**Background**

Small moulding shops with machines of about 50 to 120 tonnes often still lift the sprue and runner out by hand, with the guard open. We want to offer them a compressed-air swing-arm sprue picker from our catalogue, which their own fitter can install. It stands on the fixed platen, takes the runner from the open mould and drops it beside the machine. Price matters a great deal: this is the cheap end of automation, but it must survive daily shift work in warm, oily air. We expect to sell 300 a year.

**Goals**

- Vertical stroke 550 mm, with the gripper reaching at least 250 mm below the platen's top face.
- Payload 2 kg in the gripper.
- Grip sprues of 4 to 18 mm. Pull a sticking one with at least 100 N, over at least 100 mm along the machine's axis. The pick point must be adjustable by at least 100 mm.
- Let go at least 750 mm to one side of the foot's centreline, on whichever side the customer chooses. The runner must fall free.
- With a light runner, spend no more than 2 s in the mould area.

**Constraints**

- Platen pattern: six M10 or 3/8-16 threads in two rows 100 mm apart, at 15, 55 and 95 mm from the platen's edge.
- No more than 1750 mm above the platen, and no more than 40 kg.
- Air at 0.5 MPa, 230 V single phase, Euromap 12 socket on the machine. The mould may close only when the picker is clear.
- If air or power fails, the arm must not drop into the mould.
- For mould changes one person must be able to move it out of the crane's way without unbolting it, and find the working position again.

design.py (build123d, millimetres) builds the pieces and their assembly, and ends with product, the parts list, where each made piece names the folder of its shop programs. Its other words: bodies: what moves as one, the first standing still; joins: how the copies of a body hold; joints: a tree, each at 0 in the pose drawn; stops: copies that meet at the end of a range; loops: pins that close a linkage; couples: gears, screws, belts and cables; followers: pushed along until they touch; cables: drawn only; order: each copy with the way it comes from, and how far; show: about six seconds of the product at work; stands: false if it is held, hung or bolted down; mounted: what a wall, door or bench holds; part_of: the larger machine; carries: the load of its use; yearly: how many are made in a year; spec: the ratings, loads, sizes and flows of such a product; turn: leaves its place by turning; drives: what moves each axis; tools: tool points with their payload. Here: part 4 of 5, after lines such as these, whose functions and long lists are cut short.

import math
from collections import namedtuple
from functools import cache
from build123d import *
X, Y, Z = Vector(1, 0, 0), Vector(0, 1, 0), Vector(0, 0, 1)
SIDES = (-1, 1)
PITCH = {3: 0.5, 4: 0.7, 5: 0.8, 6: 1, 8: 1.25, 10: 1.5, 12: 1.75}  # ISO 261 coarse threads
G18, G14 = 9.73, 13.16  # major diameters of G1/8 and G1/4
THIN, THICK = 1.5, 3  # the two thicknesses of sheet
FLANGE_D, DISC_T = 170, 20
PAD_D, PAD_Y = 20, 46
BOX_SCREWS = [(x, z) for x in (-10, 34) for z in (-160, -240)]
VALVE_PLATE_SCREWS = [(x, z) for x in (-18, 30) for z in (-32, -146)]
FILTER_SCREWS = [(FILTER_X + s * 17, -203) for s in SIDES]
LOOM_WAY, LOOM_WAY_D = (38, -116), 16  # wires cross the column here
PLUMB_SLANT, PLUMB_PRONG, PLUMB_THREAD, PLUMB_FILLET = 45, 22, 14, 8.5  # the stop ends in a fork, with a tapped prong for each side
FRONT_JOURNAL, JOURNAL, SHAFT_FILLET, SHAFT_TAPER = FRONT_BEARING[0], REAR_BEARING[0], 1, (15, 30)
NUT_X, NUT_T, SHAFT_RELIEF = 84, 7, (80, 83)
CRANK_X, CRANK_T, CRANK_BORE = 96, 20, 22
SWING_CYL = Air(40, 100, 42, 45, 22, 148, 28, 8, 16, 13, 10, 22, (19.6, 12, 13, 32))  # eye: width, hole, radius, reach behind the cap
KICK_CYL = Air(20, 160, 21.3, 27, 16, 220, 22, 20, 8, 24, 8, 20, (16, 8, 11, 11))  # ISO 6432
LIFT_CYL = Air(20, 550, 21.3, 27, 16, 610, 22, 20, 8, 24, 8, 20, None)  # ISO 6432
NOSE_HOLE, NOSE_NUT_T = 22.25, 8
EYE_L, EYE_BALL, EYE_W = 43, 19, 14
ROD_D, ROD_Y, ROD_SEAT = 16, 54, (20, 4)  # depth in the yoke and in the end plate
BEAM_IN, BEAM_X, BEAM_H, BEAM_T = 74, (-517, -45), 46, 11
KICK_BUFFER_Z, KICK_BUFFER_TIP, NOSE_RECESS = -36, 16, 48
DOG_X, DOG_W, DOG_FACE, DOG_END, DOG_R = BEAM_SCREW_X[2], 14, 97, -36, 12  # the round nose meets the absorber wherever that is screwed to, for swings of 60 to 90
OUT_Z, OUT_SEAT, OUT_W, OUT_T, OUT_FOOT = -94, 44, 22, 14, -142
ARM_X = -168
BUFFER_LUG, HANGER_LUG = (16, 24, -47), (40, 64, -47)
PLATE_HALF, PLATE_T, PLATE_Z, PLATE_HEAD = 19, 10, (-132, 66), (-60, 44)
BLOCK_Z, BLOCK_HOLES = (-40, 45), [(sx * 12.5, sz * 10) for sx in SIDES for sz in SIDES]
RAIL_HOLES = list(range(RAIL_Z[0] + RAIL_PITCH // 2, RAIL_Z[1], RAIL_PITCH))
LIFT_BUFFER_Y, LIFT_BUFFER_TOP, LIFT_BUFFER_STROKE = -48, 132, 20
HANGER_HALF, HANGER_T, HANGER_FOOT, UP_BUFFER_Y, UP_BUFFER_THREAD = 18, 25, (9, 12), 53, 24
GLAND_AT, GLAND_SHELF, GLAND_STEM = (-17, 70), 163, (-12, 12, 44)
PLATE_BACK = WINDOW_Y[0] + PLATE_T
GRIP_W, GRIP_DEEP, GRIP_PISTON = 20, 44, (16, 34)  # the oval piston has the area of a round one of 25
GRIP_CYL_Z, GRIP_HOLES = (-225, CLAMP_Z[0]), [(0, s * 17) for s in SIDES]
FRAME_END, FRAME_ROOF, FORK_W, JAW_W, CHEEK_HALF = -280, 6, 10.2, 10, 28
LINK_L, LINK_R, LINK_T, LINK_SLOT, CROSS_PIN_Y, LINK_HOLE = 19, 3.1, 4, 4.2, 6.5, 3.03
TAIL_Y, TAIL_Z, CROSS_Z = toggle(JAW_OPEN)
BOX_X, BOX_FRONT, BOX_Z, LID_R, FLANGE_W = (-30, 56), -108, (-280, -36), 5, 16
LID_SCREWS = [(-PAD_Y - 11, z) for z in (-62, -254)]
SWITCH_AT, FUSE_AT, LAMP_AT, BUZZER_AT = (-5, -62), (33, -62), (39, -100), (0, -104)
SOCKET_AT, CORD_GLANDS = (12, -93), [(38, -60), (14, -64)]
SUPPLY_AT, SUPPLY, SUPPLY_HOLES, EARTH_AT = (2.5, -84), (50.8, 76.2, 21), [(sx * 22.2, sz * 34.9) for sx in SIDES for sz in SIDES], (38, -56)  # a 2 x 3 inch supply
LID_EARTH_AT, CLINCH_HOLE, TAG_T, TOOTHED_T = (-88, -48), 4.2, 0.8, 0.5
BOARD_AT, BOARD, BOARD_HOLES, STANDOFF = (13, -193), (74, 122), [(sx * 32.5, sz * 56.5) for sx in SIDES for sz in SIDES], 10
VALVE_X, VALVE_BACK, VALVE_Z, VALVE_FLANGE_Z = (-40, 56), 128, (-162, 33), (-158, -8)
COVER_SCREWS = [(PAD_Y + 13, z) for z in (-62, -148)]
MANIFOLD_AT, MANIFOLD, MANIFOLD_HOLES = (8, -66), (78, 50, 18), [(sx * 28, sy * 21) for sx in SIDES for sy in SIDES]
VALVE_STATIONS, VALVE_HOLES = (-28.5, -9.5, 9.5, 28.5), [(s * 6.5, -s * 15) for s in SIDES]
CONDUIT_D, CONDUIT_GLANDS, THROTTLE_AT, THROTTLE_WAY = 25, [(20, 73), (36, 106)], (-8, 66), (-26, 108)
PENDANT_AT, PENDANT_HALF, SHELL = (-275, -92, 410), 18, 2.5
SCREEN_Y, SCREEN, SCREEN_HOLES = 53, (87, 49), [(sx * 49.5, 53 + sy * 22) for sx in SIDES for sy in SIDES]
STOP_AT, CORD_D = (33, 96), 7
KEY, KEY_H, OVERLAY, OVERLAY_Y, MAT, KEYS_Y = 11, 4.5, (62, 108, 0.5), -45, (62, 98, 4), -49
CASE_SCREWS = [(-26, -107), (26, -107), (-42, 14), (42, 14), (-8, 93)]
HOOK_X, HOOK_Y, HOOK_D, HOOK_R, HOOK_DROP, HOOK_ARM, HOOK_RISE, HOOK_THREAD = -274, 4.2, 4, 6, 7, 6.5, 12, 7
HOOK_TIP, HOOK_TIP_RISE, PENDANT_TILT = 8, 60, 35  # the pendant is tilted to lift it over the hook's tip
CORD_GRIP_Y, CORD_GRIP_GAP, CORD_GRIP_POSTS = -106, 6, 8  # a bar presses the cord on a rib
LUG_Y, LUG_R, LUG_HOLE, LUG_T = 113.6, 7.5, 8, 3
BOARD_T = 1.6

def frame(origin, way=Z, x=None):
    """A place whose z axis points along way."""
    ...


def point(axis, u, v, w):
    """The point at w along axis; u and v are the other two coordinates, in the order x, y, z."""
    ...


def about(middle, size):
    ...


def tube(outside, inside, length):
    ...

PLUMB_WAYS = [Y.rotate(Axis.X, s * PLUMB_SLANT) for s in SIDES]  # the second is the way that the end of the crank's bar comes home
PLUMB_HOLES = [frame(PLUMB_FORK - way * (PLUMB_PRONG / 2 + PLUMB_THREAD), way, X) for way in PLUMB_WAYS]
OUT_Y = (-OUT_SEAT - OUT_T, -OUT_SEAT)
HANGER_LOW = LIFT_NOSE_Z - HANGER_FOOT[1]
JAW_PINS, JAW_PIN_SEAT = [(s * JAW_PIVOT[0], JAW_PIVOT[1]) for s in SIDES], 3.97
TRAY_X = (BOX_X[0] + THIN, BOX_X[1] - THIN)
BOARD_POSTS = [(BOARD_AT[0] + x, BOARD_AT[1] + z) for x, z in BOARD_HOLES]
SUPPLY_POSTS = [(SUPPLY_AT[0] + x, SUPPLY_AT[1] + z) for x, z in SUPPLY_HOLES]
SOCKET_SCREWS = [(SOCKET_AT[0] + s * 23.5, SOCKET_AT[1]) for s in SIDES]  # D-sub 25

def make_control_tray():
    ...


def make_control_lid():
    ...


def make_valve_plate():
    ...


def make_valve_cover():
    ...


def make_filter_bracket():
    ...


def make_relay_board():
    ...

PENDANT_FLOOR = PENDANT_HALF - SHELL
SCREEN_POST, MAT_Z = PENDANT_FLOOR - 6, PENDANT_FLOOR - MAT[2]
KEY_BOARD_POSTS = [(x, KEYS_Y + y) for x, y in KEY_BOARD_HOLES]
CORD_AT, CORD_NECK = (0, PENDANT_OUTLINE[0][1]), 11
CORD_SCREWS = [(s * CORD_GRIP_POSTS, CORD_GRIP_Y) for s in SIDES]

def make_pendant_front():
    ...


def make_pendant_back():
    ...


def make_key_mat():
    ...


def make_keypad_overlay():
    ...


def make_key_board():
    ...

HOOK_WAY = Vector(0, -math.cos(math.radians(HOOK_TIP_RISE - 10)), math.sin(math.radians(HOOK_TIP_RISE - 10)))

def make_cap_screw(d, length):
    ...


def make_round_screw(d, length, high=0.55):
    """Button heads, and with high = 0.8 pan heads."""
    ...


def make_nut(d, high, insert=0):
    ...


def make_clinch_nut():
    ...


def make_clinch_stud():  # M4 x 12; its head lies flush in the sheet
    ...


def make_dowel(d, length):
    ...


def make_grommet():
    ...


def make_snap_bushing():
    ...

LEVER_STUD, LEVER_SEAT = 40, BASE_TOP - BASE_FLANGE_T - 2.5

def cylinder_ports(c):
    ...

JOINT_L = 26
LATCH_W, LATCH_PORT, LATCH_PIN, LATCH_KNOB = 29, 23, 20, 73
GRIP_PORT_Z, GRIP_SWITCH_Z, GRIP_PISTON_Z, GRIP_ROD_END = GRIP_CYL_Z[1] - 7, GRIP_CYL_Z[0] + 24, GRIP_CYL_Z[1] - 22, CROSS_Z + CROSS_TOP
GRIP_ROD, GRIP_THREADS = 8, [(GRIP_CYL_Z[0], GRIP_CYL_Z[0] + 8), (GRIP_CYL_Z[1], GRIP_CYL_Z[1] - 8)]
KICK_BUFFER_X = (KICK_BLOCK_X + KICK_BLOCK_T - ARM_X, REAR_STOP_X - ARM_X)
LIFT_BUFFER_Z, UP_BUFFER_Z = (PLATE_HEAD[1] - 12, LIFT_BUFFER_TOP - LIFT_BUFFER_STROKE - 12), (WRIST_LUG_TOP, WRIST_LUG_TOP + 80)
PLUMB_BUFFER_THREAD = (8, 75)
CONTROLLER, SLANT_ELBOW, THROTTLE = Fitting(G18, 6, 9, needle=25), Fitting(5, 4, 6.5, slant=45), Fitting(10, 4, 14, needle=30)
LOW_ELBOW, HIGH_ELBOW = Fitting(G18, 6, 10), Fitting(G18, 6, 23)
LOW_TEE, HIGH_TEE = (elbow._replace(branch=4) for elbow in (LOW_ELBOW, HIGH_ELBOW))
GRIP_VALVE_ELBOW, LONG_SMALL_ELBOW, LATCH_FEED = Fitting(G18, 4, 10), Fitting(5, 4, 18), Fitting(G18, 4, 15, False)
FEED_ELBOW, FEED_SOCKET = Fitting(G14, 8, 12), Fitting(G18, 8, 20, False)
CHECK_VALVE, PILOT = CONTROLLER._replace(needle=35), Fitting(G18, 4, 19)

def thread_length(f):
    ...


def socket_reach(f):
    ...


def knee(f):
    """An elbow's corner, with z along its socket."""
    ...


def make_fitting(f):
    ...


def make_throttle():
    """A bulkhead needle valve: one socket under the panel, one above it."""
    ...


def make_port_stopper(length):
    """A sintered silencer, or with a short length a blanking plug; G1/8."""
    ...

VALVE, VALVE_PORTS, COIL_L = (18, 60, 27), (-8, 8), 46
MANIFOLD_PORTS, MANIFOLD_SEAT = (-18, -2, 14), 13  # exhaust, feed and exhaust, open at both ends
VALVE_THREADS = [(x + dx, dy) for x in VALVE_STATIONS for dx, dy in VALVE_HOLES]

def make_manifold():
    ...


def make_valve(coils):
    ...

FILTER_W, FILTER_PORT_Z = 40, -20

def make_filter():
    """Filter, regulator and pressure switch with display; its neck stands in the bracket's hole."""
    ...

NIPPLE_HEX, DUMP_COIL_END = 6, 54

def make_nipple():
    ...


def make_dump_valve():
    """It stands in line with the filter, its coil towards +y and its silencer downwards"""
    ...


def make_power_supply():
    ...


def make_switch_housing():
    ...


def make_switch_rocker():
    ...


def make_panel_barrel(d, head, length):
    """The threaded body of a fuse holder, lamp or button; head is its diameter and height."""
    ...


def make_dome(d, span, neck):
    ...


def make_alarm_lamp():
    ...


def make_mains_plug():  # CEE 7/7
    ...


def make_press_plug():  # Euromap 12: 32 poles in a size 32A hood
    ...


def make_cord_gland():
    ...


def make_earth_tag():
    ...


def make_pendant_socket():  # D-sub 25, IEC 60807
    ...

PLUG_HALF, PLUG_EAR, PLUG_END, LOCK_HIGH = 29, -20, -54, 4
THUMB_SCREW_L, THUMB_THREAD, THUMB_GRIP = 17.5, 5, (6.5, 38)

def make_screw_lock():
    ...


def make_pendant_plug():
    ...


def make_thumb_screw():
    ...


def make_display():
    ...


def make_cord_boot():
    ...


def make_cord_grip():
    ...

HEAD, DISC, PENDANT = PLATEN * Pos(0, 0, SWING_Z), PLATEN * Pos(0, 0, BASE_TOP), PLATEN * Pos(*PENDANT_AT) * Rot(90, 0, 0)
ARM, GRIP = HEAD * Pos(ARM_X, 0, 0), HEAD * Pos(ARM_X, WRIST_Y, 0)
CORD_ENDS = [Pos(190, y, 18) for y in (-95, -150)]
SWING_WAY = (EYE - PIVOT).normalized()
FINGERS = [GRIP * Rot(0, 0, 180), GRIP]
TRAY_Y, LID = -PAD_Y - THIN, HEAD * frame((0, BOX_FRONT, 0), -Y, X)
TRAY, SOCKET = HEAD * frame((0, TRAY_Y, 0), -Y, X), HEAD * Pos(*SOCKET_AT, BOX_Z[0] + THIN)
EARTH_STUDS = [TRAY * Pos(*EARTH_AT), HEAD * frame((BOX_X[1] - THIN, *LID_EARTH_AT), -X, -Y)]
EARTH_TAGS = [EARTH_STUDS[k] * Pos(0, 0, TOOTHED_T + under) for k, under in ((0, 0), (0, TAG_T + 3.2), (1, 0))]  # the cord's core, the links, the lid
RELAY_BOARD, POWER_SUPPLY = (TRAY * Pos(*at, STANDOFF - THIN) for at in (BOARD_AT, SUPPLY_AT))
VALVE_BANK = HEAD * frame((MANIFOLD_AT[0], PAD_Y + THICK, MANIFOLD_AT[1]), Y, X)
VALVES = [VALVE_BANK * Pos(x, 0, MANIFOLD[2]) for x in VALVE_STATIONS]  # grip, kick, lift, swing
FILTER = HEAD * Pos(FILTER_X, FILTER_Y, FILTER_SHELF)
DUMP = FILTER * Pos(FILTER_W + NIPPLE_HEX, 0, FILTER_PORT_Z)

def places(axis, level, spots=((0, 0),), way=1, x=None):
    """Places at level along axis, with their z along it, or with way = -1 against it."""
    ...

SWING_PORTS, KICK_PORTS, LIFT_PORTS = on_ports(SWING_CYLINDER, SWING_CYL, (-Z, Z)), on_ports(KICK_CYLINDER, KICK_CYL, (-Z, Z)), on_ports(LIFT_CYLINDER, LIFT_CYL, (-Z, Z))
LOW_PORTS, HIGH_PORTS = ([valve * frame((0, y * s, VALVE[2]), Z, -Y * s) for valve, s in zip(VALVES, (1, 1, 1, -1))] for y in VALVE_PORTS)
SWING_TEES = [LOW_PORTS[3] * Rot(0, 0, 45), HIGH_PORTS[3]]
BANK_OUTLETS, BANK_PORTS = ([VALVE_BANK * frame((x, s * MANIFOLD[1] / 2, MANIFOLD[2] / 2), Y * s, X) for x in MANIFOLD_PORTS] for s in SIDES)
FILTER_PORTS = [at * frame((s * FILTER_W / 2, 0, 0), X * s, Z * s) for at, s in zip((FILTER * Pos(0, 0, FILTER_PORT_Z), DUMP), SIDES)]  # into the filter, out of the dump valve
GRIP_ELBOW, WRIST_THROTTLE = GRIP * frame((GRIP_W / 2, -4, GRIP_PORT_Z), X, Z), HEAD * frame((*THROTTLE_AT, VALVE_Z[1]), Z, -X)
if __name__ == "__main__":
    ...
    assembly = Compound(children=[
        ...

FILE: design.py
        *[side * frame((-JAW_W / 2, *at), X) * make_dowel(3, JAW_W) for at in ((CROSS_PIN_Y, CROSS_Z), (TAIL_Y, TAIL_Z)) for side in FINGERS],  # Link pin
        *[GRIP * at * make_dowel(4, GRIP_W) for at in places(X, -GRIP_W / 2, JAW_PINS)],  # Jaw pin
        HEAD * make_control_tray(),  # Control tray-1
        *[TRAY * at * make_round_screw(5, 12) for at in places(Z, 0, BOX_SCREWS)],  # Tray screw
        *[TRAY * at * tube(CLINCH_HOLE, 3, STANDOFF) for at in places(Z, -THIN, BOARD_POSTS + SUPPLY_POSTS)],  # Standoff
        RELAY_BOARD * make_relay_board(),  # Relay board-1
        *[RELAY_BOARD * at * make_round_screw(3, 6, 0.8) for at in places(Z, BOARD_T, BOARD_HOLES)],  # Relay board screw
        POWER_SUPPLY * make_power_supply(),  # Power supply-1
        *[POWER_SUPPLY * at * make_round_screw(3, 6, 0.8) for at in places(Z, BOARD_T, SUPPLY_HOLES)],  # Supply screw
        *[at * Pos(0, 0, -THIN) * make_clinch_stud() for at in EARTH_STUDS],  # Earth stud
        *[at * tube(8, 4.3, TOOTHED_T) for at in EARTH_STUDS],  # Earth washer
        *[at * make_earth_tag() for at in EARTH_TAGS],  # Earth tag
        *[at * Pos(0, 0, TAG_T) * make_nut(4, 3.2) for at in EARTH_TAGS],  # Earth nut
        *[HEAD * at * make_clinch_nut() for x, s in zip(TRAY_X, SIDES) for at in places(X, x - s * THIN, LID_SCREWS, -s)],  # Lid nut
        TRAY * Pos(*LOOM_WAY, -THIN) * make_grommet(),  # Tray grommet-1
        SOCKET * make_pendant_socket(),  # Pendant socket-1
        *[HEAD * at * make_screw_lock() for at in places(Z, BOX_Z[0], SOCKET_SCREWS, -1)],  # Screw lock
        *[HEAD * at * make_nut(3, 2.4) for at in places(Z, BOX_Z[0] + THIN + 1, SOCKET_SCREWS, 1, X)],  # Socket nut
        SOCKET * make_pendant_plug(),  # Pendant plug-1
        *[HEAD * at * make_thumb_screw() for at in places(Z, BOX_Z[0] + THIN + PLUG_EAR, SOCKET_SCREWS, -1)],  # Plug screw
        *[HEAD * at * make_cord_gland() for at in places(Z, BOX_Z[0], CORD_GLANDS, -1)],  # Cord gland
        *[HEAD * at * make_nut(12, 6) for at in places(Z, BOX_Z[0] + THIN, CORD_GLANDS, 1, X)],  # Cord gland nut
        CORD_ENDS[0] * make_mains_plug(),  # Mains plug-1
        CORD_ENDS[1] * make_press_plug(),  # Press plug-1
        HEAD * make_control_lid(),  # Control lid-1
        *[HEAD * at * make_round_screw(3, 5) for x, s in zip(BOX_X, SIDES) for at in places(X, x, LID_SCREWS, s)],  # Lid screw
        LID * Pos(*SWITCH_AT) * make_switch_housing(),  # Mains switch-1
        LID * Pos(*SWITCH_AT) * make_switch_rocker(),  # Mains rocker-1
        LID * Pos(*FUSE_AT) * make_panel_barrel(8, (10, 5), 28),  # Fuse holder-1
        LID * Pos(*FUSE_AT, -THIN - 3) * tube(12, 8, 3),  # Fuse holder nut-1
        LID * Pos(*LAMP_AT) * make_alarm_lamp(),  # Alarm lamp-1
        LID * Pos(*LAMP_AT, -THIN - 3) * make_nut(12, 3),  # Alarm lamp nut-1
        LID * Pos(*BUZZER_AT, -THIN - 8) * tube(34, 3, 8),  # Buzzer-1
        HEAD * make_valve_plate(),  # Valve plate-1
        *[HEAD * at * make_round_screw(5, 12) for at in places(Y, PAD_Y + THICK, VALVE_PLATE_SCREWS + FILTER_SCREWS)],  # Pad screw
        HEAD * frame((LOOM_WAY[0], PAD_Y + THICK, LOOM_WAY[1]), Y) * make_snap_bushing(),  # Snap bushing-1
        HEAD * Pos(*THROTTLE_WAY, VALVE_Z[1]) * make_snap_bushing(),  # Snap bushing-2
        VALVE_BANK * make_manifold(),  # Manifold-1
        *[VALVE_BANK * at * make_cap_screw(3, 16) for at in places(Z, MANIFOLD_SEAT, MANIFOLD_HOLES)],  # Manifold screw
        *[at * make_valve((1,)) for at in VALVES[:3]],  # Valve
        VALVES[3] * make_valve(SIDES),  # Swing valve-1
        *[valve * at * make_cap_screw(3, 30) for valve in VALVES for at in places(Z, VALVE[2], VALVE_HOLES)],  # Valve screw
        *[at * make_fitting(LOW_ELBOW) for at in LOW_PORTS[1:3]],  # Short elbow
        *[at * make_fitting(HIGH_ELBOW) for at in HIGH_PORTS[1:3]],  # Long elbow
        SWING_TEES[0] * make_fitting(LOW_TEE),  # Short tee-1
        SWING_TEES[1] * make_fitting(HIGH_TEE),  # Long tee-1
        LOW_PORTS[0] * make_fitting(GRIP_VALVE_ELBOW),  # Grip valve elbow-1
        *[at * make_port_stopper(4) for at in (HIGH_PORTS[0], *BANK_OUTLETS[::2])],  # Blanking plug
        *[at * make_port_stopper(20) for at in BANK_PORTS[::2]],  # Silencer
        BANK_PORTS[1] * make_fitting(FEED_SOCKET),  # Feed fitting-1
        BANK_OUTLETS[1] * make_fitting(LATCH_FEED),  # Latch feed fitting-1
        WRIST_THROTTLE * make_throttle(),  # Wrist throttle-1
        WRIST_THROTTLE * Pos(0, 0, -THICK - 5) * make_nut(10, 5),  # Throttle nut-1
        HEAD * make_valve_cover(),  # Valve cover-1
        *[HEAD * at * make_round_screw(3, 5) for x, s in zip(VALVE_X, SIDES) for at in places(X, x, COVER_SCREWS, s)],  # Cover screw
        HEAD * make_filter_bracket(),  # Filter bracket-1
        FILTER * make_filter(),  # Filter regulator-1
        FILTER * Pos(0, 0, THICK) * tube(36, 28, 6),  # Filter nut-1
        FILTER * frame((FILTER_W / 2, 0, FILTER_PORT_Z), X) * make_nipple(),  # Filter nipple-1
        DUMP * make_dump_valve(),  # Dump valve-1
        *[at * make_fitting(FEED_ELBOW) for at in FILTER_PORTS],  # Filter elbow
        PENDANT * make_pendant_front(),  # Pendant front-1
        PENDANT * make_pendant_back(),  # Pendant back-1
        *[PENDANT * at * make_round_screw(2.9, 9.5, 0.8) for at in places(Z, -SHELL, CASE_SCREWS, -1)],  # Case screw
        PENDANT * Pos(0, 0, PENDANT_HALF - OVERLAY[2]) * make_keypad_overlay(),  # Keypad overlay-1
        PENDANT * Pos(0, KEYS_Y, MAT_Z) * make_key_mat(),  # Key mat-1
        PENDANT * Pos(0, KEYS_Y, MAT_Z - BOARD_T) * make_key_board(),  # Key board-1
        *[PENDANT * at * make_round_screw(2.2, 6.5, 0.8) for at in places(Z, MAT_Z - BOARD_T, KEY_BOARD_POSTS, -1)],  # Key board screw
        PENDANT * make_display(),  # Display-1
        *[PENDANT * at * make_round_screw(2.2, 6.5, 0.8) for at in places(Z, SCREEN_POST - BOARD_T, SCREEN_HOLES, -1)],  # Display screw
        PENDANT * Pos(*STOP_AT, PENDANT_HALF) * make_panel_barrel(16, (19, 4), 27),  # Stop button-1
        PENDANT * Pos(*STOP_AT, PENDANT_HALF) * make_dome(24, (4, 17), 4),  # Stop button head-1
        PENDANT * Pos(*STOP_AT, PENDANT_FLOOR - 4) * tube(20, 16, 4),  # Stop button nut-1
        PENDANT * frame((*CORD_AT, 0), -Y) * make_cord_boot(),  # Cord boot-1
        PENDANT * Pos(0, CORD_GRIP_Y, -CORD_GRIP_GAP / 2 - THICK) * make_cord_grip(),  # Cord grip-1
        *[PENDANT * at * make_round_screw(2.9, 9.5, 0.8) for at in places(Z, -CORD_GRIP_GAP / 2 - THICK, CORD_SCREWS, -1)],  # Cord grip screw
    ])


# The product

WHITE, BRIGHT, BLACK = "white paint", "aluminium", "blackened steel"
ALLOY, STEEL, SHEET = "aluminium 6061-T6", "mild steel S235", "steel DC01"
COUNT = {
    "Platen bolt": 6, "Body screw": 4, "Bearing cap screw": 4, "Swing switch": 2, "Switch band": 2, "Snap bushing": 2, "Cable tie": 2, "Swing speed controller": 2, "Speed controller": 3, "Guide rod": 2, "Rod screw": 2,
    "End plate screw": 2, "Side member": 2, "Beam screw": 10, "Rear stop screw": 2, "Kick block screw": 2, "Ball bush": 4, "Bush spacer": 2, "Bush washer": 4, "Bush screw": 4,
    "Shock absorber nut": 2, "Guide plate screw": 4, "Rail block": 2, "Rail block screw": 8, "Latch screw": 4, "Wrist elbow": 3, "Blanking plug": 3, "Hanger screw": 2,
    "Plumb stop screw": 2, "Out stop screw": 2, "Swing dog screw": 2, "Swing shock absorber": 2, "Sensor screw": 2, "Conduit bracket screw": 2, "Conduit gland": 4, "Conduit nut": 4, "Rail screw": len(RAIL_HOLES), "Depth stop screw": 2,
    "Head bracket screw": 2, "Foot screw": 4, "Wrist screw": 4, "Wrist bearing outer ring": 2, "Wrist bearing inner ring": 2,
    "Wrist cap screw": 3, "Grip cylinder screw": 2, "Gripper frame screw": 2, "Toggle link": 2, "Jaw": 2, "Link pin": 4, "Jaw pin": 2,
    "Tray screw": 4, "Standoff": 8, "Relay board screw": 4, "Supply screw": 4, "Screw lock": 2, "Socket nut": 2, "Plug screw": 2, "Cord gland": 2, "Cord gland nut": 2, "Lid screw": 4,
    "Pad screw": 6, "Manifold screw": 4, "Valve": 3, "Valve screw": 8, "Short elbow": 2, "Long elbow": 2, "Silencer": 2, "Cover screw": 4, "Filter elbow": 2,
    "Case screw": 5, "Key board screw": 4, "Display screw": 4, "Nose nut": 2, "Arm cap screw": 2, "Cord grip screw": 2, "Earth stud": 2, "Earth washer": 2, "Earth tag": 3, "Earth nut": 3, "Lid nut": 4,
}


def copies(*names):
    """A piece's name stands for all its copies, (name, first, last) for some of them."""
    spans = [n if isinstance(n, tuple) else (n, 1, COUNT.get(n, 1)) for n in names]
    return [name if name[0] == "@" else f"{name}-{k}" for name, first, *last in spans for k in range(first, max([first] + last) + 1)]


def made(name, material, finish, **more):
    return {name: {"folder": name.lower().replace(" ", "_"), "material": material, "finish": finish, **more}}


def standard(size, *names, **more):
    return {name: {"bought": size, **more} for name in names}


def unit(name, sold_as, material, finish, grams, *threads, **more):
    return {name: {"bought": sold_as, "material": material, "finish": finish, "grams": grams, **({"threads": list(threads)} if threads else {}), **more}}


def thread(male, d, pitch, axis, span, spot=(0, 0)):
    return {"male": male, "d": d, "pitch": pitch, "from": xyz(point(axis, *spot, span[0])), "to": xyz(point(axis, *spot, span[1]))}


def xyz(v):
    return [round(c, 3) for c in (v.position if isinstance(v, Location) else v)]


PIPE_PITCH = {5: 0.8, 10: 1, G18: 0.907, G14: 1.337}


def port(d, axis, span, spot=(0, 0)):
    return thread(False, d, PIPE_PITCH[d], axis, span, spot)


def cylinder(name, c, grams):
    sold_as = f"round air cylinder {c.bore} x {c.stroke}, magnetic piston, cushioned, 10 bar"
    ports = [port(G18, Y, (c.cap / 2, c.cap / 2 - 5), (0, z)) for z in cylinder_ports(c)]
    nose = [thread(True, c.nose, 1.5, Z, (0, c.nose_l))] if c != SWING_CYL else []
    return {
        **unit(f"{name} cylinder", sold_as, "stainless steel 304", "stainless steel", grams[0], *nose, *ports),
        **unit(f"{name} rod", sold_as, "stainless steel 304", "chrome", grams[1], thread(True, c.thread, PITCH[c.thread], Z, (c.shoulder, c.shoulder + c.thread_l))),
    }


def fitting(name, sold_as, f, grams):
    return unit(name, sold_as, "PBT", "dark grey plastic", grams, thread(True, f.thread, PIPE_PITCH[f.thread], Z, (0, -thread_length(f))))


LATCH_UNIT, GRIP_UNIT = "lock cylinder 16 x 10, pin 8, sprung out by 38 to 48 N, with hand knob", "flat air cylinder 25 x 10, oval piston, tapped rod, sprung in, with reed switch 24 V"
FRONT_BEARING_UNIT = "sealed ball bearing 6007, 35 x 62 x 14, 16 kN"
INDEX_UNIT, BUFFER_UNIT, EYE_UNIT = "index plunger M12 x 1.75, hardened pin 8, travel 8, long body, steel lifting knob", "shock absorber M14 x 1.5, stroke 20, 20 J", "rod end M10 with tapped shank, 14 kN"
SWITCH_UNIT, FUSE_UNIT = "lit mains rocker switch, 2-pole, 16 A 230 V, cut-out 28.5 x 22", "miniature panel fuse holder 250 V with 3.6 x 10 fuse T 1 A"
LAMP_UNIT, STOP_UNIT = "LED panel lamp 12 mm, 24 V 0.4 W, red", "emergency stop button 16 mm, 24 mm head, twist release, 2 NC, 24 V 3 A"
VALVE_THREAD_LIST = [port(G18, Z, (VALVE[2], VALVE[2] - 6), (0, y)) for y in VALVE_PORTS]

PIECES = {
    **made("Base", "cast iron", WHITE),
    **made("Heat shield", "phenolic laminate", "brown plastic"),
    **made("Clamp shoe", STEEL, BLACK),
    **made("Swivel disc", STEEL, BLACK),
    **made("Swivel pin", "steel C45", BLACK),
    **made("Body", "aluminium A356", WHITE),
    **made("Bearing cap", ALLOY, BRIGHT),
    **made("Swing shaft", "steel C45", "bright steel", threads=[thread(True, JOURNAL, 1.5, X, (CRANK_X, SHAFT_RELIEF[1]))]),
    **made("Bearing sleeve", STEEL, "bright steel"),
    **made("Nut spacer", STEEL, BLACK),
    **made("Crank", STEEL, WHITE),
    **made("Eye spacer", STEEL, BLACK),
    **made("Plumb stop", ALLOY, WHITE, threads=[{"male": False, "d": 14, "pitch": 1.5, "from": xyz(at), "to": xyz(at * Pos(0, 0, PLUMB_THREAD))} for at in PLUMB_HOLES]),
    **made("Yoke", "aluminium A356", WHITE),
    **made("Guide rod", "hardened shaft steel", "chrome"),
    **made("End plate", ALLOY, WHITE),
    **made("Side member", "aluminium 6063-T6", WHITE, threads=[thread(False, 4, PITCH[4], Z, (BEAM_H / 2, BEAM_H / 2 - HOOK_THREAD - 1.5), (HOOK_X, HOOK_Y))]),
    **made("Pendant hook", STEEL, BLACK, threads=[thread(True, 4, PITCH[4], Z, (HOOK_THREAD, 0))]),
    **made("Rear stop", ALLOY, BRIGHT),
    **made("Kick block", ALLOY, BRIGHT),
    **made("Carriage", ALLOY, BRIGHT, threads=[thread(False, 14, 1.5, X, about(0, BUFFER_LUG[0]), (-ROD_Y, KICK_BUFFER_Z))]),
    **made("Bush spacer", "aluminium 6063-T6", BRIGHT),
    **made("Guide plate", ALLOY, BRIGHT, threads=[thread(False, 14, 1.5, Z, (PLATE_HEAD[1], PLATE_Z[1]), (0, LIFT_BUFFER_Y))]),
    **made("Cylinder hanger", ALLOY, BRIGHT, threads=[thread(False, 14, 1.5, Z, (HANGER_LOW, HANGER_LOW + UP_BUFFER_THREAD), (0, UP_BUFFER_Y))]),
    **made("Rod spool", STEEL, BLACK),
    **made("Conduit bracket", SHEET, "zinc steel"),
    **made("Arm profile", "aluminium 6063-T6", BRIGHT),
    **made("Arm cap", "acetal (POM)", "black plastic"),
    **made("Depth stop", "steel C45", BLACK),
    **made("Head bracket", SHEET, "zinc steel"),
    **made("Arm foot", ALLOY, BRIGHT),
    **made("Wrist housing", ALLOY, BRIGHT),
    **made("Wrist pinion", "alloy steel 42CrMo4", "bright steel"),
    **made("Rack piston", "brass C360", "brass"),
    **made("Wrist cap", ALLOY, BRIGHT),
    **made("Gripper clamp", ALLOY, BRIGHT),
    **made("Gripper frame", ALLOY, BRIGHT),
    **made("Cross head", "steel C45", BLACK),
    **made("Toggle link", "steel C45", BLACK),
    **made("Jaw", "steel C45", "nickel"),
    **made("Control tray", SHEET, WHITE),
    **made("Control lid", SHEET, WHITE),
    **made("Relay board", "FR4", "green plastic"),
    **made("Valve plate", SHEET, WHITE),
    **made("Valve cover", SHEET, WHITE),
    **made("Filter bracket", SHEET, "zinc steel"),
    **made("Pendant front", "ABS", "#4a2836 plastic"),
    **made("Pendant back", "ABS", "#4a2836 plastic"),
    **made("Keypad overlay", "PET", "#6f6878 plastic"),
    **made("Key mat", "silicone", "#4f9ccb plastic"),
    **made("Key board", "FR4", "green plastic"),
    **made("Out stop", STEEL, WHITE, threads=[thread(False, 14, 1.5, Y, OUT_Y, (DOG_X, OUT_Z))]),
    **made("Swing dog", "steel C45", BLACK),
    **standard("ISO4762 M10x40", "Platen bolt", hosted=True, finish=BLACK),
    **standard("ISO4762 M10x60", "Eye screw", finish=BLACK),
    **standard("ISO4762 M10x30", "Swivel screw"),
    **standard("ISO4762 M8x30", "Body screw", "Yoke screw", finish=BLACK),
    **standard("ISO4762 M8x25", "Plumb stop screw", finish=BLACK),
    **standard("ISO4762 M6x30", "Swing dog screw", finish=BLACK),
    **standard("ISO4762 M6x25", "Crank screw", "Depth stop screw", finish=BLACK),
    **standard("ISO4762 M6x20", "Rod screw", finish=BLACK),
    **standard("ISO4762 M6x20", "Out stop screw"),
    **standard("ISO4762 M6x16", "End plate screw", "Beam screw", finish=BLACK),
    **standard("ISO4762 M5x35", "Guide plate screw", finish=BLACK),
    **standard("ISO4762 M5x25", "Rear stop screw", "Kick block screw", finish=BLACK),
    **standard("ISO4762 M5x20", "Foot screw", finish=BLACK),
    **standard("ISO4762 M5x16", "Hanger screw", finish=BLACK),
    **standard("ISO4762 M5x12", "Bearing cap screw", finish=BLACK),
    **standard("ISO4762 M4x50", "Latch screw", finish=BLACK),
    **standard("ISO4762 M4x20", "Gripper clamp screw", finish=BLACK),
    **standard("ISO4762 M4x12", "Wrist screw", "Grip cylinder screw", "Gripper frame screw", finish=BLACK),
    **standard("ISO4762 M4x10", "Conduit bracket screw", "Head bracket screw", "Arm cap screw", finish=BLACK),
    **standard("ISO4762 M4x8", "Sensor flag"),
    **standard("ISO4762 M4x6", "Limit screw", finish=BLACK),
    **standard("ISO4762 M3x30", "Valve screw"),
    **standard("ISO4762 M3x16", "Manifold screw"),
    **standard("ISO4762 M3x12", "Sensor screw", finish=BLACK),
    **standard("ISO4762 M3x10", "Rail screw", "Rail block screw", "Wrist cap screw", "Cross head screw", finish=BLACK),
    **standard("ISO7380 M5x12", "Tray screw", "Pad screw"),
    **standard("ISO7380 M4x8", "Bush screw"),
    **standard("ISO7380 M3x5", "Lid screw", "Cover screw"),
    **standard("ISO7045 M3x6", "Relay board screw", "Supply screw"),
    **standard("TAPPING 2.9x9.5", "Case screw", "Cord grip screw"),
    **standard("TAPPING 2.2x6.5", "Display screw", "Key board screw"),
    **standard("ISO4032 M3", "Socket nut"),
    **standard("ISO4032 M4", "Earth nut"),
    **standard("ISO4035 M8", "Kick rod nut", "Lift rod nut"),
    **standard("ISO4035 M10", "Swing rod nut"),
    **standard("ISO4035 M10x1", "Throttle nut"),
    **standard("ISO4035 M12x1.5", "Cord gland nut"),
    **standard("ISO4035 M14x1.5", "Shock absorber nut", "Return absorber nut", "Plumb nut", "Out stop nut"),
    **standard("ISO7040 M10", "Eye nut", finish=BLACK),
    **standard("ISO7089 M8", "Lift rod washer"),
    **standard("ISO7089 M10", "Eye washer", "Pivot washer"),
    **standard("ISO7089 M12", "Lever washer"),
    **standard("ISO2338 3x10", "Link pin"),
    **standard("ISO2338 4x20", "Jaw pin"),
    **standard("BEARING 6005", "Rear bearing outer ring", "Rear bearing inner ring"),
    **standard("BEARING 6801", "Wrist bearing outer ring", "Wrist bearing inner ring"),
    **standard("ORING 13x1.5", "Rear piston seal"),
    **standard("ORING 15x1.5", "Front piston seal"),
    **standard("ORING 20x1.5", "Cap seal"),
    **standard("STANDOFF M3x10", "Standoff"),
    **standard("CLINCH M3", "Lid nut"),
    **standard("STUD M4x12", "Earth stud"),
    **standard("GLAND M12", "Cord gland", finish="black plastic"),
    **unit("Bush washer", "large washer ISO7093 M4", "mild steel", "zinc steel", 0.8),
    **unit("Front bearing outer ring", FRONT_BEARING_UNIT, "bearing steel", "ground steel", 105),
    **unit("Front bearing inner ring", FRONT_BEARING_UNIT, "bearing steel", "ground steel", 50),
    **unit("Nose nut", "nose nut M22 x 1.5 for ISO 6432 cylinders", "mild steel", "zinc steel", 16, thread(False, LIFT_CYL.nose, 1.5, Z, (0, NOSE_NUT_T))),
    **unit("Yoke key", "parallel key DIN6885 A 10 x 8 x 25, steel C45", "steel C45", "bright steel", 14),
    **unit("Crank key", "parallel key DIN6885 A 6 x 6 x 14, steel C45", "steel C45", "bright steel", 3.6),
    **unit("Shaft nut", "slotted lock nut KM5, M25 x 1.5, self-locking", "steel C45", BLACK, 28, thread(False, JOURNAL, 1.5, Z, (0, NUT_T))),
    **unit("Pivot screw", "shoulder screw 12 x 20, M10, ISO 7379, 12.9", "alloy steel 12.9", BLACK, 40, thread(True, 10, 1.5, Z, (-3, -16))),
    **unit("Lock lever", "ratchet clamping lever M12 x 40, 108 long, 3.2 kN", "zinc", "black paint", 290, thread(True, 12, 1.75, Z, (0, -LEVER_STUD))),
    **unit("Index plunger", INDEX_UNIT, "mild steel", BLACK, 42, thread(True, 12, 1.75, Z, (0, 1 - DISC_T))),
    **unit("Index knob", INDEX_UNIT, "stainless steel 420", "stainless steel", 48),
    **cylinder("Swing", SWING_CYL, (520, 260)),
    **unit("Swing switch", "cylinder reed switch 24 V 0.1 A", "PA6", "black plastic", 9),
    **unit("Switch band", "band clip for a reed switch on a 40 mm cylinder", "stainless steel 304", "stainless steel", 5, flexible=True),
    **unit("Cable tie", "black cable tie, 3.6 wide", "PA6", "black plastic", 0.6, flexible=True),
    **unit("Rod eye", EYE_UNIT, "zinc steel", "zinc steel", 55, thread(False, 10, 1.5, Z, (-EYE_L, 20 - EYE_L))),
    **unit("Rod eye ball", EYE_UNIT, "bearing steel", "chrome", 17),
    **cylinder("Kick", KICK_CYL, (200, 110)),
    **cylinder("Lift", LIFT_CYL, (330, 265)),
    **unit("Floating joint", "floating joint M8", "mild steel", "zinc steel", 45, thread(True, 8, 1.25, Z, (0, -12)), thread(False, 8, 1.25, Z, (JOINT_L, JOINT_L - 14))),
    **unit("Ball bush", "linear ball bush 16 x 28 x 37, standard, 774 N", "bearing steel", "ground steel", 69),
    **unit("Rail", "miniature profile rail 15, 760 long", "bearing steel", "ground steel", 805),
    **unit("Rail block", "ball carriage for miniature profile rail 15, 4.6 kN", "bearing steel", "ground steel", 59, *[thread(False, 3, 0.5, Y, (PLATE_BACK, PLATE_BACK + 4), at) for at in BLOCK_HOLES]),

    **unit("Kick shock absorber", "double-ended shock absorber M14 x 1.5, strokes 12, 12 J", "mild steel", BLACK, 115, thread(True, 14, 1.5, X, (KICK_BUFFER_X[0] + KICK_BUFFER_TIP, KICK_BUFFER_X[1] - KICK_BUFFER_TIP))),
    **unit("Lift shock absorber", BUFFER_UNIT, "mild steel", "nickel", 70, thread(True, 14, 1.5, Z, LIFT_BUFFER_Z)),
    **unit("Shock absorber plunger", BUFFER_UNIT, "mild steel", "black plastic", 9),
    **unit("Return shock absorber", "shock absorber M14 x 1.5, stroke 20, 20 J, with cap", "mild steel", BLACK, 79, thread(True, 14, 1.5, Z, (UP_BUFFER_Z[0] + 8, UP_BUFFER_Z[1]))),
    **unit("Swing shock absorber", "shock absorber M14 x 1.5, stroke 12, 15 J, with cap and stop collar", "mild steel", "nickel", 72, thread(True, 14, 1.5, Z, PLUMB_BUFFER_THREAD)),
    **unit("Latch cylinder", LATCH_UNIT, "aluminium", "#8a8288 paint", 70, port(5, X, (-LATCH_W / 2, 4.5 - LATCH_W / 2), (0, LATCH_PORT))),
    **unit("Latch pin", LATCH_UNIT, "stainless steel 420", "black plastic", 48),
    **unit("Grip cylinder", GRIP_UNIT, "aluminium", BRIGHT, 105, port(5, X, (GRIP_W / 2, GRIP_W / 2 - 4.5), (-4, GRIP_PORT_Z)),
           *[thread(False, 4, PITCH[4], Z, span, at) for span in GRIP_THREADS for at in GRIP_HOLES]),
    **unit("Grip rod", GRIP_UNIT, "stainless steel 304", "chrome", 28, thread(False, 3, PITCH[3], Z, (GRIP_ROD_END, GRIP_ROD_END + 8))),
    **unit("Grip switch", GRIP_UNIT, "PA6", "black plastic", 2),
    **unit("Arm sensor", "inductive proximity switch 17 x 19, side face, 5 mm, PNP, 24 V", "ABS", "#cfe0f0 plastic", 25),
    **fitting("Speed controller", "elbow speed controller G1/8, 6 mm tube, meter-out", CONTROLLER, 18),
    **fitting("Swing speed controller", "elbow speed controller G1/8, 6 mm tube, meter-out, with throttled vent button", CONTROLLER, 22),
    **fitting("Lift check valve", "elbow speed controller G1/8, 6 mm tube, meter-out, with pilot check valve for 4 mm tube and vent button", CHECK_VALVE, 35),
    **fitting("Wrist elbow", "45 degree air elbow M5 for 4 mm tube", SLANT_ELBOW, 4),
    **fitting("Latch elbow", "long air elbow M5 with two sockets at right angles, for 4 mm tube", LONG_SMALL_ELBOW, 9),
    **fitting("Short elbow", "air elbow G1/8 for 6 mm tube", LOW_ELBOW, 9),
    **fitting("Long elbow", "long air elbow G1/8 for 6 mm tube", HIGH_ELBOW, 16),
    **fitting("Short tee", "air branch tee G1/8 for 6 mm tube, one side reduced to 4", LOW_TEE, 12),
    **fitting("Long tee", "long air branch tee G1/8 for 6 mm tube, one side reduced to 4", HIGH_TEE, 19),
    **fitting("Latch feed fitting", "straight air fitting G1/8 for 4 mm tube", LATCH_FEED, 7),
    **fitting("Grip valve elbow", "air elbow G1/8 for 4 mm tube", GRIP_VALVE_ELBOW, 8),
    **fitting("Filter elbow", "air elbow G1/4 for 8 mm tube", FEED_ELBOW, 17),
    **fitting("Feed fitting", "straight air fitting G1/8 for 8 mm tube", FEED_SOCKET, 12),
    **unit("Wrist throttle", "bulkhead air needle valve M10 x 1, 4 mm tube, throttles both ways", "PBT", "dark grey plastic", 20, thread(True, 10, 1, Z, (0, -14))),
    **unit("Silencer", "sintered silencer G1/8", "brass", "brass", 8, thread(True, G18, PIPE_PITCH[G18], Z, (0, -5))),
    **unit("Blanking plug", "blanking plug G1/8", "brass", "nickel", 5, thread(True, G18, PIPE_PITCH[G18], Z, (0, -5))),
    **unit("Manifold", "valve manifold, 4 stations, G1/8", "aluminium", BRIGHT, 140,
           *[port(G18, Y, (s * MANIFOLD[1] / 2, s * (MANIFOLD[1] / 2 - 6)), (x, MANIFOLD[2] / 2)) for x in MANIFOLD_PORTS for s in SIDES], *[thread(False, 3, 0.5, Z, (MANIFOLD[2], MANIFOLD[2] - 7), at) for at in VALVE_THREADS]),
    **unit("Valve", "manifold solenoid valve 5/2, G1/8, 24 V DC 2.5 W", "aluminium", BRIGHT, 120, *VALVE_THREAD_LIST),
    **unit("Swing valve", "manifold solenoid valve 5/3, closed centre, G1/8, two coils, 24 V DC 2.5 W", "aluminium", BRIGHT, 175, *VALVE_THREAD_LIST),
    **unit("Filter regulator", "air filter regulator G1/4, 0.5 to 8.5 bar, with pressure switch and display, PNP, 24 V", "aluminium", "#8a8288 paint", 260, thread(True, 28, 1.5, Z, (0, 14)),
           *[port(G14, X, (s * FILTER_W / 2, s * (FILTER_W / 2 - 8)), (0, FILTER_PORT_Z)) for s in SIDES]),
    **unit("Filter nipple", "double nipple G1/4", "brass", "nickel", 18, *[thread(True, G14, PIPE_PITCH[G14], Z, span) for span in ((0, -7), (NIPPLE_HEX, NIPPLE_HEX + 7))]),
    **unit("Dump valve", "soft-start and dump solenoid valve 3/2, normally shut, G1/4, with silencer, 24 V DC 2.5 W", "aluminium", "#8a8288 paint", 240, *[port(G14, X, (s * FILTER_W / 2, s * (FILTER_W / 2 - 8))) for s in SIDES]),
    **unit("Filter nut", "ring nut M28 x 1.5", "PA6", "black plastic", 3, thread(False, 28, 1.5, Z, (0, 6))),
    **unit("Conduit gland", "conduit fitting M25 x 1.5 for 25 mm conduit", "PA6", "#3c3a48 plastic", 12, thread(True, CONDUIT_D, 1.5, Z, (0, -10))),
    **unit("Conduit nut", "lock nut M25 x 1.5, nylon", "PA6", "#3c3a48 plastic", 2, thread(False, CONDUIT_D, 1.5, Z, (0, 5))),
    **unit("Tray grommet", "rubber grommet 16 x 12 for 1.5 mm sheet", "rubber", "black rubber", 1.3),
    **unit("Snap bushing", "snap bushing 16 x 13 for 3 mm sheet", "PA6", "black plastic", 0.7),
    **unit("Power supply", "open-frame power supply, 2 x 3 inch, class II, 230 V to 24 V 45 W 1.9 A", "FR4", "green plastic", 95),
    **unit("Earth washer", "toothed lock washer DIN6798 A 4.3", "spring steel", "zinc steel", 0.1),
    **unit("Screw lock", "D-sub screw lock M3, 4 high", "brass", "nickel", 0.8, thread(True, 3, PITCH[3], Z, (0, -6)), thread(False, 3, PITCH[3], Z, (LOCK_HIGH, 0.4))),
    **unit("Earth tag", "ring terminal M4, 1.5 mm2", "copper", "tin", 0.7),
    **unit("Mains switch", SWITCH_UNIT, "PA6", "black plastic", 11),
    **unit("Mains rocker", SWITCH_UNIT, "PC", "#a02840 plastic", 4),
    **unit("Fuse holder", FUSE_UNIT, "PA6", "black plastic", 5, thread(True, 8, 0.75, Z, (0, -10))),
    **unit("Fuse holder nut", FUSE_UNIT, "PA6", "black plastic", 0.3, thread(False, 8, 0.75, Z, (0, 3))),
    **unit("Alarm lamp", LAMP_UNIT, "PC", "red plastic", 6, thread(True, 12, 1, Z, (0, -20))),
    **unit("Alarm lamp nut", LAMP_UNIT, "PA6", "black plastic", 0.4, thread(False, 12, 1, Z, (0, 3))),
    **unit("Buzzer", "piezo buzzer 24 V 0.3 W, 34 mm, self-adhesive rim", "ABS", "black plastic", 6),
    **unit("Pendant socket", "D-sub socket, 25 poles, solder cups, 5 A", "mild steel", "nickel", 11),
    **unit("Pendant plug", "D-sub plug, 25 poles, with hood, 5 A", "ABS", "#25253a plastic", 32),
    **unit("Plug screw", "long thumb screw M3 for a D-sub hood", "mild steel", "#25253a plastic", 4, thread(True, 3, PITCH[3], Z, (THUMB_THREAD - THUMB_SCREW_L, -THUMB_SCREW_L))),
    **unit("Mains plug", "earthed mains plug CEE 7/7, 230 V 10 A", "PVC", "black plastic", 45),
    **unit("Press plug", "Euromap 12 plug, 32 poles, with hood; poles 21, 23 and 24 linked to 32", "aluminium", "grey paint", 190),
    **unit("Display", "graphic LCD module 160 x 80 dots, 104 x 54, 5 V 0.4 W", "glass", "#a398ac plastic", 58),
    **unit("Stop button", STOP_UNIT, "PA6", "black plastic", 14, thread(True, 16, 1, Z, (0, -12))),
    **unit("Stop button head", STOP_UNIT, "PC", "red plastic", 4),
    **unit("Stop button nut", STOP_UNIT, "PA6", "black plastic", 0.6, thread(False, 16, 1, Z, (0, 4))),
    **unit("Cord grip", "cord grip bar, nylon, holes 16 apart", "PA6", "black plastic", 0.4),
    **unit("Cord boot", "cord boot for 7 mm cable, neck 11", "rubber", "black rubber", 3),
}

BODIES = {
    "base": copies("Base", "Heat shield", "Platen bolt", "Clamp shoe", "Lever washer", "Lock lever", "Mains plug", "Press plug"),
    "index knob": copies("Index knob"),
    "beam": copies("Swing shaft", "Front bearing inner ring", "Rear bearing inner ring", "Bearing sleeve", "Nut spacer", "Shaft nut", "Yoke key", "Crank key", "Crank", "Crank screw",
                   "Yoke", "Yoke screw", "Guide rod", "Rod screw", "End plate", "End plate screw", "Side member", "Beam screw", "Swing dog", "Swing dog screw", "Pendant hook"),
    "eye": copies("Rod eye ball", "Eye screw", "Eye spacer", "Eye washer", "Eye nut"),
    "rear stop": copies("Rear stop", "Rear stop screw"),
    "depth stop": copies("Depth stop", "Depth stop screw"),
    "swing cylinder": copies("Swing cylinder", "Swing switch", "Switch band", "Swing speed controller"),
    "swing rod": copies("Swing rod", "Swing rod nut", "Rod eye"),
    "kick block": copies("Kick block", "Kick block screw", "Kick cylinder", ("Nose nut", 1), ("Speed controller", 1, 2)),
    "carriage": copies("Carriage", "Kick rod", "Kick rod nut", "Floating joint", "Ball bush", "Bush spacer", "Bush washer", "Bush screw", "Kick shock absorber", "Shock absorber nut", "Guide plate",
                       "Guide plate screw", "Rail block", "Rail block screw", "Lift shock absorber", "Latch cylinder", "Latch screw", "Latch elbow", "Cylinder hanger",
                       "Hanger screw", "Lift cylinder", ("Nose nut", 2), "Cable tie", ("Speed controller", 3), "Lift check valve", "Return shock absorber", "Return absorber nut", "Arm sensor", "Sensor screw", "Conduit bracket",
                       "Conduit bracket screw", ("Conduit gland", 3), ("Conduit nut", 3)),
    "plunger": copies("Shock absorber plunger"),
    "latch": copies("Latch pin"),
    "arm": copies("Arm profile", "Arm cap", "Arm cap screw", "Rail", "Rail screw", "Lift rod", "Rod spool", "Lift rod washer", "Lift rod nut", "Sensor flag", "Limit screw", "Head bracket", "Head bracket screw", ("Conduit gland", 4),
                  ("Conduit nut", 4), "Arm foot", "Foot screw", "Wrist housing", "Wrist screw", "Wrist bearing outer ring", "Wrist cap", "Cap seal", "Wrist cap screw", ("Wrist elbow", 1, 2)),
    "rack": copies("Rack piston", "Rear piston seal", "Front piston seal"),
    "gripper": copies("Wrist pinion", "Wrist bearing inner ring", "Gripper clamp", "Gripper clamp screw", "Grip cylinder", "Grip switch", "Grip cylinder screw", ("Wrist elbow", 3),
                      "Gripper frame", "Gripper frame screw", "Jaw pin"),
    "cross head": copies("Grip rod", "Cross head", "Cross head screw", ("Link pin", 1, 2)),
    "near link": copies(("Toggle link", 1)),
    "far link": copies(("Toggle link", 2)),
    "near jaw": copies(("Jaw", 1), ("Link pin", 3)),
    "far jaw": copies(("Jaw", 2), ("Link pin", 4)),
    "pendant": copies("Pendant front", "Pendant back", "Case screw", "Keypad overlay", "Key mat", "Key board", "Key board screw", "Display", "Display screw", "Stop button",
                      "Stop button head", "Stop button nut", "Cord boot", "Cord grip", "Cord grip screw"),
}
BODIES["column"] = [copy for copy in copies(*PIECES) if not any(copy in members for members in BODIES.values())]


def joint(name, kind, on, moves, at, axis, span=None, **more):
    return {"name": name, "type": kind, "on": on, "moves": moves, "at": xyz(at), "axis": xyz(axis), **({"range": list(span)} if span else {}), **more}


def put(way, travel, *names):
    return {"put": copies(*names), "from": xyz(way), "travel": travel}


def put_by(path, *names):
    return {"put": copies(*names), "path": [xyz(move) for move in path]}


def group(name, first, *steps):
    return {"group": name, "steps": [{"put": copies(*first)}, *steps]}


def axis_of(place):
    return place.z_axis.direction


SWING_SIDE, PENDANT_EYE = axis_of(SWING_PORTS[0]), PENDANT * Pos(HOOK_X - PENDANT_AT[0], LUG_Y + LUG_HOLE / 2, -LUG_T)
ORDER = [
    group("jaws", ["Cross head"], put(-Z, 12, "Toggle link"), put(X, 15, ("Link pin", 1, 2)), put(-Z, 15, "Jaw"), put(X, 15, ("Link pin", 3, 4))),
    group("gripper", ["Grip cylinder", "Grip rod", "Grip switch"], put(-Z, 20, "Gripper frame"), put(-Z, 70, "Gripper frame screw"), put(-Z, 60, "@jaws"), put(X, 25, "Jaw pin"), put(-Z, 85, "Cross head screw"),
          put(Z, 10, "Gripper clamp"), put(Z, 35, "Grip cylinder screw"), put(X, 10, ("Wrist elbow", 3))),
    group("rack", ["Rack piston"], put(Y, 12, "Rear piston seal"), put(-Y, 10, "Front piston seal")),
    group("wrist cap", ["Wrist cap"], put(Y, 5, "Cap seal")),
    group("wrist", ["Wrist housing"], put(Z, 50, ("Wrist bearing outer ring", 1), ("Wrist bearing inner ring", 1)), put(-Y, 55, "@rack"), put(Z, 75, "Wrist pinion"),
          put(Z, 10, ("Wrist bearing outer ring", 2), ("Wrist bearing inner ring", 2)), put(Z, 10, "Arm foot"), put(Z, 25, "Wrist screw"),
          put(-Y, 10, "@wrist cap"), put(-Y, 15, "Wrist cap screw"), put(X, 10, ("Wrist elbow", 1, 2))),
    group("arm", ["Arm profile"], put(Z, 5, "Arm cap"), put(Z, 15, "Arm cap screw"), put(-Y, 15, "Rail"), put(-Y, 20, "Rail screw"), put(-Z, 35, "@wrist"), put(-Y, 30, "Foot screw"),
          put(-Z, 25, "@gripper"), put(-Y, 30, "Gripper clamp screw")),
    group("guide", ["Guide plate"], put(Y, 15, "Rail block"), put(-Y, 45, "Rail block screw"), put(Z, 40, "Lift shock absorber", "Shock absorber plunger"), put(Z, 70, ("Shock absorber nut", 2))),
    group("carriage", ["Carriage"], put(X, 90, "Bush spacer"), *[put(X * s, 40, (name, k, k + 1)) for k, s in zip((1, 3), SIDES) for name in ("Ball bush", "Bush washer", "Bush screw")], put(-X, 50, "Floating joint"),
          put(-X, 60, "Kick shock absorber"), put(X, 45, ("Shock absorber nut", 1)), put_by([Y * 38, Z * 160], "@guide"), put(-Y, 50, "Guide plate screw"),
          put(-Z, 30, "Cylinder hanger"), put(Y, 20, "Hanger screw"), put(Z, 180, "Lift cylinder", "Lift rod"), put(-Z, 35, ("Nose nut", 2)), put(-Z, 70, "Return shock absorber"), put(-Z, 20, "Return absorber nut"),
          put(-X, 10, ("Speed controller", 3), "Lift check valve"), {"put": copies("Cable tie"), "in_place": "tied"}, put(-Z, 25, "Rod spool"), put(Z, 10, "Conduit bracket"), put(Z, 15, "Conduit bracket screw"),
          put(Z, 15, ("Conduit gland", 3)), put(-Z, 10, ("Conduit nut", 3)), put(-Z, 870, "@arm"), put(-Z, 12, "Lift rod washer"), put(-Z, 12, "Lift rod nut"),
          put(-X, 12, "Sensor flag"), put(Z, 10, "Arm sensor"), put(Z, 50, "Sensor screw"), put(Z, 75, "Depth stop"), put(-X, 30, "Depth stop screw"), put(-Y, 10, "Limit screw"), put(X, 40, "Head bracket"), put(X, 15, "Head bracket screw"), put(Z, 15, ("Conduit gland", 4)),
          put(-Z, 10, ("Conduit nut", 4)), put(-Y, 25, "Latch cylinder", "Latch pin"), put(-Y, 55, "Latch screw"), put(-X, 10, "Latch elbow")),
    group("beam", ["Yoke"], put(-X, 25, "Guide rod"), put(X, 35, "Rod screw"), put(-X, 410, "Rear stop"), put(Z, 30, "Rear stop screw"), put(-X, 390, "@carriage"), put(-X, 260, "Kick block"),
          put(Z, 30, "Kick block screw"), put_by([X * -4, Z * 35], "Kick rod nut"), put(Z, 40, ("Nose nut", 1)), put(-X, 50, "Kick cylinder", "Kick rod"), put(Z, 10, ("Speed controller", 1, 2)), put(-X, 30, "End plate"), put(-X, 25, "End plate screw"),
          *[step for k, s in enumerate(SIDES, 1) for step in (put(Y * s, 15, ("Side member", k)), put(Y * s, 25, ("Beam screw", 6 * k - 5, min(6 * k, COUNT["Beam screw"]))))],
          put(Y, 10, "Swing dog"), put(Y, 40, "Swing dog screw"), put(-Z, 10, "Pendant hook")),
    group("swing cylinder", ["Swing cylinder", "Swing rod"], put(X, 10, "Swing switch"), {"put": copies("Switch band"), "in_place": "opened"}, put(SWING_WAY, 25, "Swing rod nut"), put(SWING_WAY, 20, "Rod eye", "Rod eye ball"), put(SWING_SIDE, 10, "Swing speed controller"),
          put(-X, 65, "Eye screw"), put(X, 50, "Eye spacer")),
    group("tray", ["Control tray"], put(Y, 12, "Standoff"), put(X, 4, ("Lid nut", 1, 2)), put(-X, 4, ("Lid nut", 3, 4)), put(Y, 14, ("Earth stud", 1)), put(-Y, 12, ("Earth washer", 1)),
          *[put(-Y, 12, (name, k)) for k in (1, 2) for name in ("Earth tag", "Earth nut")], put(-Y, 55, "Power supply"), put(-Y, 55, "Supply screw"),
          put(Y, 8, "Tray grommet"), put(Z, 12, "Pendant socket"), put(-Z, 8, "Screw lock"), put(Z, 8, "Socket nut"), put(-Z, 12, "Cord gland"), put(Z, 8, "Cord gland nut")),
    group("lid", ["Control lid"], put(X, 14, ("Earth stud", 2)), *[put(-X, 12, copy) for copy in (("Earth washer", 2), ("Earth tag", 3), ("Earth nut", 3))],
          put(-Y, 30, "Mains switch", "Mains rocker"), put(-Y, 32, "Fuse holder"), put(Y, 30, "Fuse holder nut"), put(-Y, 28, "Alarm lamp"), put(Y, 26, "Alarm lamp nut"), put(Y, 10, "Buzzer")),
    group("filter", ["Filter bracket"], put(-Z, 50, "Filter regulator"), put(Z, 40, "Filter nut"), put(-X, 10, ("Filter elbow", 1)), put(X, 10, "Filter nipple"), put(X, 10, "Dump valve"), put(X, 10, ("Filter elbow", 2))),
    group("pendant", ["Pendant front"], put(-Y, 5, "Keypad overlay"), put(Y, 25, "Key mat"), put(Y, 20, "Key board"), put(Y, 20, "Key board screw"), put(Y, 20, "Display"), put(Y, 20, "Display screw"),
          put(-Y, 30, "Stop button", "Stop button head"), put(Y, 28, "Stop button nut"), put(Y, 12, "Cord boot"), put(Y, 10, "Cord grip"), put(Y, 15, "Cord grip screw"), put(Y, 20, "Pendant back"), put(Y, 30, "Case screw")),
    {"put": copies("Heat shield")}, put(Z, 10, "Base"), put(Z, 45, "Platen bolt"), put(Z, 10, "Swivel disc"), put_by([Z * -35, X * 130], "Swivel pin"), put(Z, 45, "Swivel screw"), put(Z, 15, "Clamp shoe"),
    put_by([Z * -30, X * 80], "Lever washer"), put_by([Z * -65, X * 80], "Lock lever"), put(Z, 10, "Body"), put(Z, 35, "Body screw"), put(Z, 30, "Index plunger", "Index knob"),
    put(-X, 20, "Front bearing outer ring", "Front bearing inner ring"), put(-X, 10, "Bearing cap"), put(-X, 16, "Bearing cap screw"), put(-X, 170, "Swing shaft"), put(X, 145, "Bearing sleeve"),
    put(X, 55, "Rear bearing outer ring", "Rear bearing inner ring"), put(X, 40, "Nut spacer"), put(X, 35, "Shaft nut"), put(Y, 10, "Yoke key", "Crank key"), put(X, 40, "Plumb stop"), put(X, 25, "Plumb stop screw"),
    put(PLUMB_WAYS[1], 50, ("Swing shock absorber", 1)), put(-PLUMB_WAYS[1], 35, "Plumb nut"), put(X, 10, "Pivot washer"), put(X, 30, "@swing cylinder"), put(X, 40, "Pivot screw"), put(X, 45, "Crank"), put(-Y, 30, "Crank screw"), put(X, 20, "Eye washer"), put(X, 20, "Eye nut"),
    put(-X, 50, "@beam"), put_by([Y * -35, Z * -40], "Yoke screw"), put(-Y, 10, "Out stop"), put(-Y, 30, "Out stop screw"), put(-Y, 25, ("Swing shock absorber", 2)), put(-Y, 60, "Out stop nut"),
    put(-Y, 10, "@tray"), put(-Y, 65, "Tray screw"), put(-Y, 55, "Relay board"), put(-Y, 55, "Relay board screw"), put(-Y, 65, "@lid"), put(-X, 8, ("Lid screw", 1, 2)), put(X, 8, ("Lid screw", 3, 4)),
    put(Y, 10, "Valve plate"), put(Y, 10, "@filter"), put(Y, 90, "Pad screw"), put(Y, 10, ("Snap bushing", 1)), put(Z, 10, ("Snap bushing", 2)), put(Y, 20, "Manifold"), put(Y, 25, "Manifold screw"), put(-Z, 10, "Silencer", "Feed fitting"),
    put(Z, 8, "Latch feed fitting", ("Blanking plug", 2, 3)), put(Z, 16, ("Conduit gland", 1, 2), "Wrist throttle"), put(-Z, 15, ("Conduit nut", 1, 2), "Throttle nut"), put(Y, 10, "Valve", "Swing valve"), put(Y, 35, "Valve screw"),
    put(Y, 10, "Short elbow", "Short tee", "Grip valve elbow", ("Blanking plug", 1)), put(Y, 10, "Long elbow", "Long tee"), put(Y, 85, "Valve cover"), put(-X, 8, ("Cover screw", 1, 2)), put(X, 8, ("Cover screw", 3, 4)),
    put(Z, 40, "Mains plug", "Press plug"), put(-Z, 10, "Pendant plug"), put(-Z, 20, "Plug screw"), {**put(HOOK_WAY, 25, "@pendant"), "turn": {"at": xyz(PENDANT_EYE), "axis": xyz(-X), "angle": PENDANT_TILT}},
]

# Tubes, leads and conduits


def spots(body, place, *points):
    return [(body, (place * Pos(p)).position) for p in points]


def mouth(body, place, f):
    """The end of a tube in its fitting."""
    return spots(body, place * knee(f), (0, 0, socket_reach(f) - 6)) if f.elbow else spots(body, place, (0, 0, f.high - 8))


def beyond(body, place, f, reach):
    """A corner straight out from a fitting's socket."""
    return spots(body, place * knee(f), (0, 0, socket_reach(f) + reach)) if f.elbow else spots(body, place, (0, 0, f.high + reach))


def leave(body, place, f, reach):
    return mouth(body, place, f) + beyond(body, place, f, reach)


def enter(body, place, f, reach):
    return leave(body, place, f, reach)[::-1]


def branch(place, tee, reach):
    """From a tee's small socket."""
    return leave("column", place * Rot(0, 0, 180), tee._replace(tube=tee.branch), reach)


def cable(d, finish, corners, widest=60):
    """Straight runs between the corners, each corner rounded as widely as its legs allow."""
    legs = [b - a for (_, a), (_, b) in zip(corners, corners[1:])]
    turns = [0] + [math.tan(math.radians(a.get_angle(b)) / 2) for a, b in zip(legs, legs[1:])] + [0]
    room = [leg.length / max(a + b, 1e-6) for leg, a, b in zip(legs, turns, turns[1:])]
    through = [(*corners[0], legs[0])]
    for k, (body, at) in enumerate(corners[1:-1]):
        reach = min(widest, *room[k:k + 2]) * turns[k + 1]
        through += [(body, at - legs[k].normalized() * reach, legs[k]), (body, at + legs[k + 1].normalized() * reach, legs[k + 1])]
    through.append((*corners[-1], legs[-1]))
    kept = [b for a, b in zip([None] + through, through) if a is None or (b[1] - a[1]).length > 0.5]
    return {"d": d, "finish": finish, "through": [[body, xyz(at), xyz(way.normalized())] for body, at, way in kept]}


def conduit_run(first, last, body, arch, at=(0, 0), under=(-6, -6)):
    """Corners from gland to gland; at is a tube's place in the conduit, under how far it runs on below each gland."""
    shift = lambda corners, s: [(b, p + Vector(s * at[0], at[1], 0)) for b, p in corners]
    rising, falling = spots("column", first, (0, 0, -under[0])) + spots("column", HEAD, *arch[:-1]), spots(body, HEAD, arch[-1]) + spots(body, last, (0, 0, -under[1]))
    return shift(rising, 1) + shift(falling, -1)


# Both conduits are long enough for full reach with the arm swung to either side: the short one leans back, the long one loops over the arm
CARRIAGE_ARCH = [(*CONDUIT_GLANDS[0], 129), (42, 228, 220), (-36, 272, 315), (-124, 103, 311), (ARM_X + GLAND_AT[0], GLAND_AT[1], 273)]
